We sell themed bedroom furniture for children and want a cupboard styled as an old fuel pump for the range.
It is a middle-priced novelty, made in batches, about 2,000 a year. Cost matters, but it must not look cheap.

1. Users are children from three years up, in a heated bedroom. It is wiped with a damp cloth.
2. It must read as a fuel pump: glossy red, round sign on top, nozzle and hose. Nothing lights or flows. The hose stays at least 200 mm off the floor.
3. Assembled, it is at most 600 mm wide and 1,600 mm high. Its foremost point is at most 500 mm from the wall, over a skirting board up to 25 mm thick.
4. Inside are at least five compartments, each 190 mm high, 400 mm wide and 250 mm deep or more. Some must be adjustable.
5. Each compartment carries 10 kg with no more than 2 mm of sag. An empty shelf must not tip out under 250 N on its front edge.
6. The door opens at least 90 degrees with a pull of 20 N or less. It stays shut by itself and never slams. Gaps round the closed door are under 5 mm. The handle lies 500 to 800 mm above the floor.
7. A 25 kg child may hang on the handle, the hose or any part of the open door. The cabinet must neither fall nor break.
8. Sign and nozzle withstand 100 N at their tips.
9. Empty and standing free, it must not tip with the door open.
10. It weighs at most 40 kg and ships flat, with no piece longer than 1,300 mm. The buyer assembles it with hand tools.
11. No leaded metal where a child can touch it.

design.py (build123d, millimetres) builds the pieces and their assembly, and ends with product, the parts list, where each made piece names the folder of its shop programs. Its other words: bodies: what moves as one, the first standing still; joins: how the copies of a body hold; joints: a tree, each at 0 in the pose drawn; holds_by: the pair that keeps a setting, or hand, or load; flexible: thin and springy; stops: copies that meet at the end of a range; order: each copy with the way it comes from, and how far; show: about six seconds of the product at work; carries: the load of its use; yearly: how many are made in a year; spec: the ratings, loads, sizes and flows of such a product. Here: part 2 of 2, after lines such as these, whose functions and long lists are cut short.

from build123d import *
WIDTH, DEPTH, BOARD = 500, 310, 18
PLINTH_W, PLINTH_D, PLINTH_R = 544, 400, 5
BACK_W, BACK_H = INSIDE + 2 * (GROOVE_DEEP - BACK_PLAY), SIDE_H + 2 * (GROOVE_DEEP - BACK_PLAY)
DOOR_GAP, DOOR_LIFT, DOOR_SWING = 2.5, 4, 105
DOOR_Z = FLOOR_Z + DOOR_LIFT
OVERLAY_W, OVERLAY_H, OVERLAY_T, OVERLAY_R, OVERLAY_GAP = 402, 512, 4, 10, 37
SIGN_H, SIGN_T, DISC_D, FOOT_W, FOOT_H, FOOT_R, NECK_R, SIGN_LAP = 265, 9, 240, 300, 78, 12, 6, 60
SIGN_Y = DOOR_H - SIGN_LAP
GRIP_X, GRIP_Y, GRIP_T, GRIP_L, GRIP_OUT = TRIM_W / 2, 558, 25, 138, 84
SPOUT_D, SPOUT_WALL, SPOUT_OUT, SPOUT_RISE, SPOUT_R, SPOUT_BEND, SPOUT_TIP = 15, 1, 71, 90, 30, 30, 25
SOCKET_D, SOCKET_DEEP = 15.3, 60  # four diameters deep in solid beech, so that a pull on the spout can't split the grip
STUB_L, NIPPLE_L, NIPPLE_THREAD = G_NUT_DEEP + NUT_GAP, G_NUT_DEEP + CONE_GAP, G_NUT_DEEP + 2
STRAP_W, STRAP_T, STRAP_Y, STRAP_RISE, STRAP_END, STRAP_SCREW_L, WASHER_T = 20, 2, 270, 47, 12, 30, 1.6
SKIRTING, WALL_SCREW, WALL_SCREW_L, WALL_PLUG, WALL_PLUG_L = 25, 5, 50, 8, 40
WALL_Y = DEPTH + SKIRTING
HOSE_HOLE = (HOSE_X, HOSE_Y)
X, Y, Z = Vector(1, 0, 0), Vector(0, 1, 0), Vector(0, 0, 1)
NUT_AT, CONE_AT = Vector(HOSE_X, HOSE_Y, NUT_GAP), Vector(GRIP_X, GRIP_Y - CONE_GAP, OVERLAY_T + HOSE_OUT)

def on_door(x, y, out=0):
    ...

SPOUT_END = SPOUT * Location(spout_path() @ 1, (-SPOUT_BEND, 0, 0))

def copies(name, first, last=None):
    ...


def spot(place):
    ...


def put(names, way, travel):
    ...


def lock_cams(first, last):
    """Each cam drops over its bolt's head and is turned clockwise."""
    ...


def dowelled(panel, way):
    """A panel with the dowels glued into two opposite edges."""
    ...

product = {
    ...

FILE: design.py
    "order": [
        *dowelled("Left side-1", Z),
        put(copies("Hinge plate", 1, 4), X, 10),
        put(copies("Hinge screw", 1, 8) + copies("Cam bolt", 1, 2), X, 20),
        {"group": "fixed shelf", "steps": dowelled("Fixed shelf-1", -X)},
        put(["@fixed shelf"], X, 40),
        *lock_cams(1, 2),
        {"group": "right side", "steps": [*dowelled("Right side-1", Z), put(copies("Cam bolt", 3, 4), -X, 20)]},
        put(["@right side"], X, 40),
        *lock_cams(3, 4),
        put(["Plinth-1"], -Z, 20),
        put(copies("Plinth screw", 1, 4), -Z, 60),
        put(copies("Glide", 1, 4), -Z, 10),
        put(["Back-1"], Z, BACK_H),
        put(copies("Back screw", 1, 2), Y, 30),
        {"group": "top", "steps": [
            {"put": ["Top-1"]},
            put(copies("Cam bolt", 5, 8), -Z, 20),
            put(["Strap screw-1"], -Z, 35), put(["Wall strap-1"], Z, 20), put(["Strap washer-1"], Z, 20), put(["Strap nut-1"], Z, 20)]},
        put(["@top"], Z, 40),
        *lock_cams(5, 8),
        *[put([f"Shelf pin-{4 * level + n}" for level in range(3) for n in pair], way, 15) for pair, way in (((1, 2), X), ((3, 4), -X))],
        {"put": copies("Loose shelf", 1, 3), "path": [[0, 0, 15], [0, -DEPTH, 0]]},
        put(copies("Buffer", 1, 2), -Y, 10),
        {"group": "door", "steps": [
            {"put": ["Door-1"]},
            put(["Door stub-1"], -Y, 15),
            *[put([f"Hinge arm-{n}", f"Hinge cup-{n}"], Y, 20) for n in range(1, 5)],
            put(copies("Hinge screw", 9, 16), Y, 20),
            {"group": "sign", "steps": [{"put": ["Sign-1"]}, put(copies("Sign dome", 1, 2), -Y, 15)]},
            put(["Upper overlay-1", "Lower overlay-1", "@sign"], -Y, 20),
            put(copies("Overlay screw", 1, 7), -Y, 20),
            put(copies("Countersunk screw", 1, 3), Y, 30),
            {"group": "nozzle", "steps": [
                {"put": ["Grip-1"]}, put(["Spout-1"], Z, SOCKET_DEEP + 10), put(["Spout plug-1"], Z.rotate(Axis.X, -SPOUT_BEND), 15),
                put(["Grip stub-1"], -Z, 30), put(copies("Cross pin", 1, 2), -X, 30), put(["Hose-1", "Hose nut-1", "Hose sleeve-1"], -Z, 15)]},
            put(["@nozzle"], -Y, 20),  # the hose's swivel nut is screwed onto the door stub
            put(copies("Grip screw", 1, 3), Y, 50),
            put(copies("Hose clip", 1, 5), -Y, 20),
            put(copies("Overlay screw", 8, 17), -Y, 20)]},
        put(["@door"], -Y, 80),
        put(["Wall plug-1"], Y, 10), put(["Strap washer-2"], -Y, 10), put(["Wall screw-1"], -Y, WALL_SCREW_L),  # it stands by itself; anchored, it bears a climbing child
    ],
    "show": [{"move": {"door": DOOR_SWING}, "seconds": 2.5}, {"move": {"door": 20}, "seconds": 1.8}, {"move": {"door": 0}, "seconds": 1.7}],
    "carries": [{"on": [shelf], "newtons": 100} for shelf in ["Fixed shelf-1", *copies("Loose shelf", 1, 3)]],
    "spec": {"size": [PLINTH_W, round(WALL_Y + WALL_SCREW_L - STRAP_T - WASHER_T + DOOR_GAP + BOARD + OVERLAY_T + GRIP_OUT), DOOR_Z + SIGN_Y + SIGN_H], "grams": 33000,  # the depth includes the wall screw
             "mates": [["Door stub-1", "G1/2"], ["Grip stub-1", "G1/2"]],
             "loads": [{"on": "Grip-1", "newtons": 250, "way": [0, 0, -1], "at": spot(on_door(GRIP_X, GRIP_Y + GRIP_L, OVERLAY_T + GRIP_OUT))},  # a child's weight
                       {"on": "Spout-1", "newtons": 100, "way": [1, 0, 0], "at": spot(SPOUT_END)},
                       {"on": "Grip stub-1", "newtons": 250, "way": [0, 0, -1], "at": spot(on_door(*CONE_AT))},  # a child hanging on the hose
                       {"on": "Door stub-1", "newtons": 250, "way": [0, 0, -1], "at": spot(on_door(*HOSE_HOLE, STUB_L))},
                       {"on": "Sign-1", "newtons": 100, "way": [0, 1, 0], "at": spot(on_door(0, SIGN_Y + SIGN_H, SIGN_T / 2))}]},
}
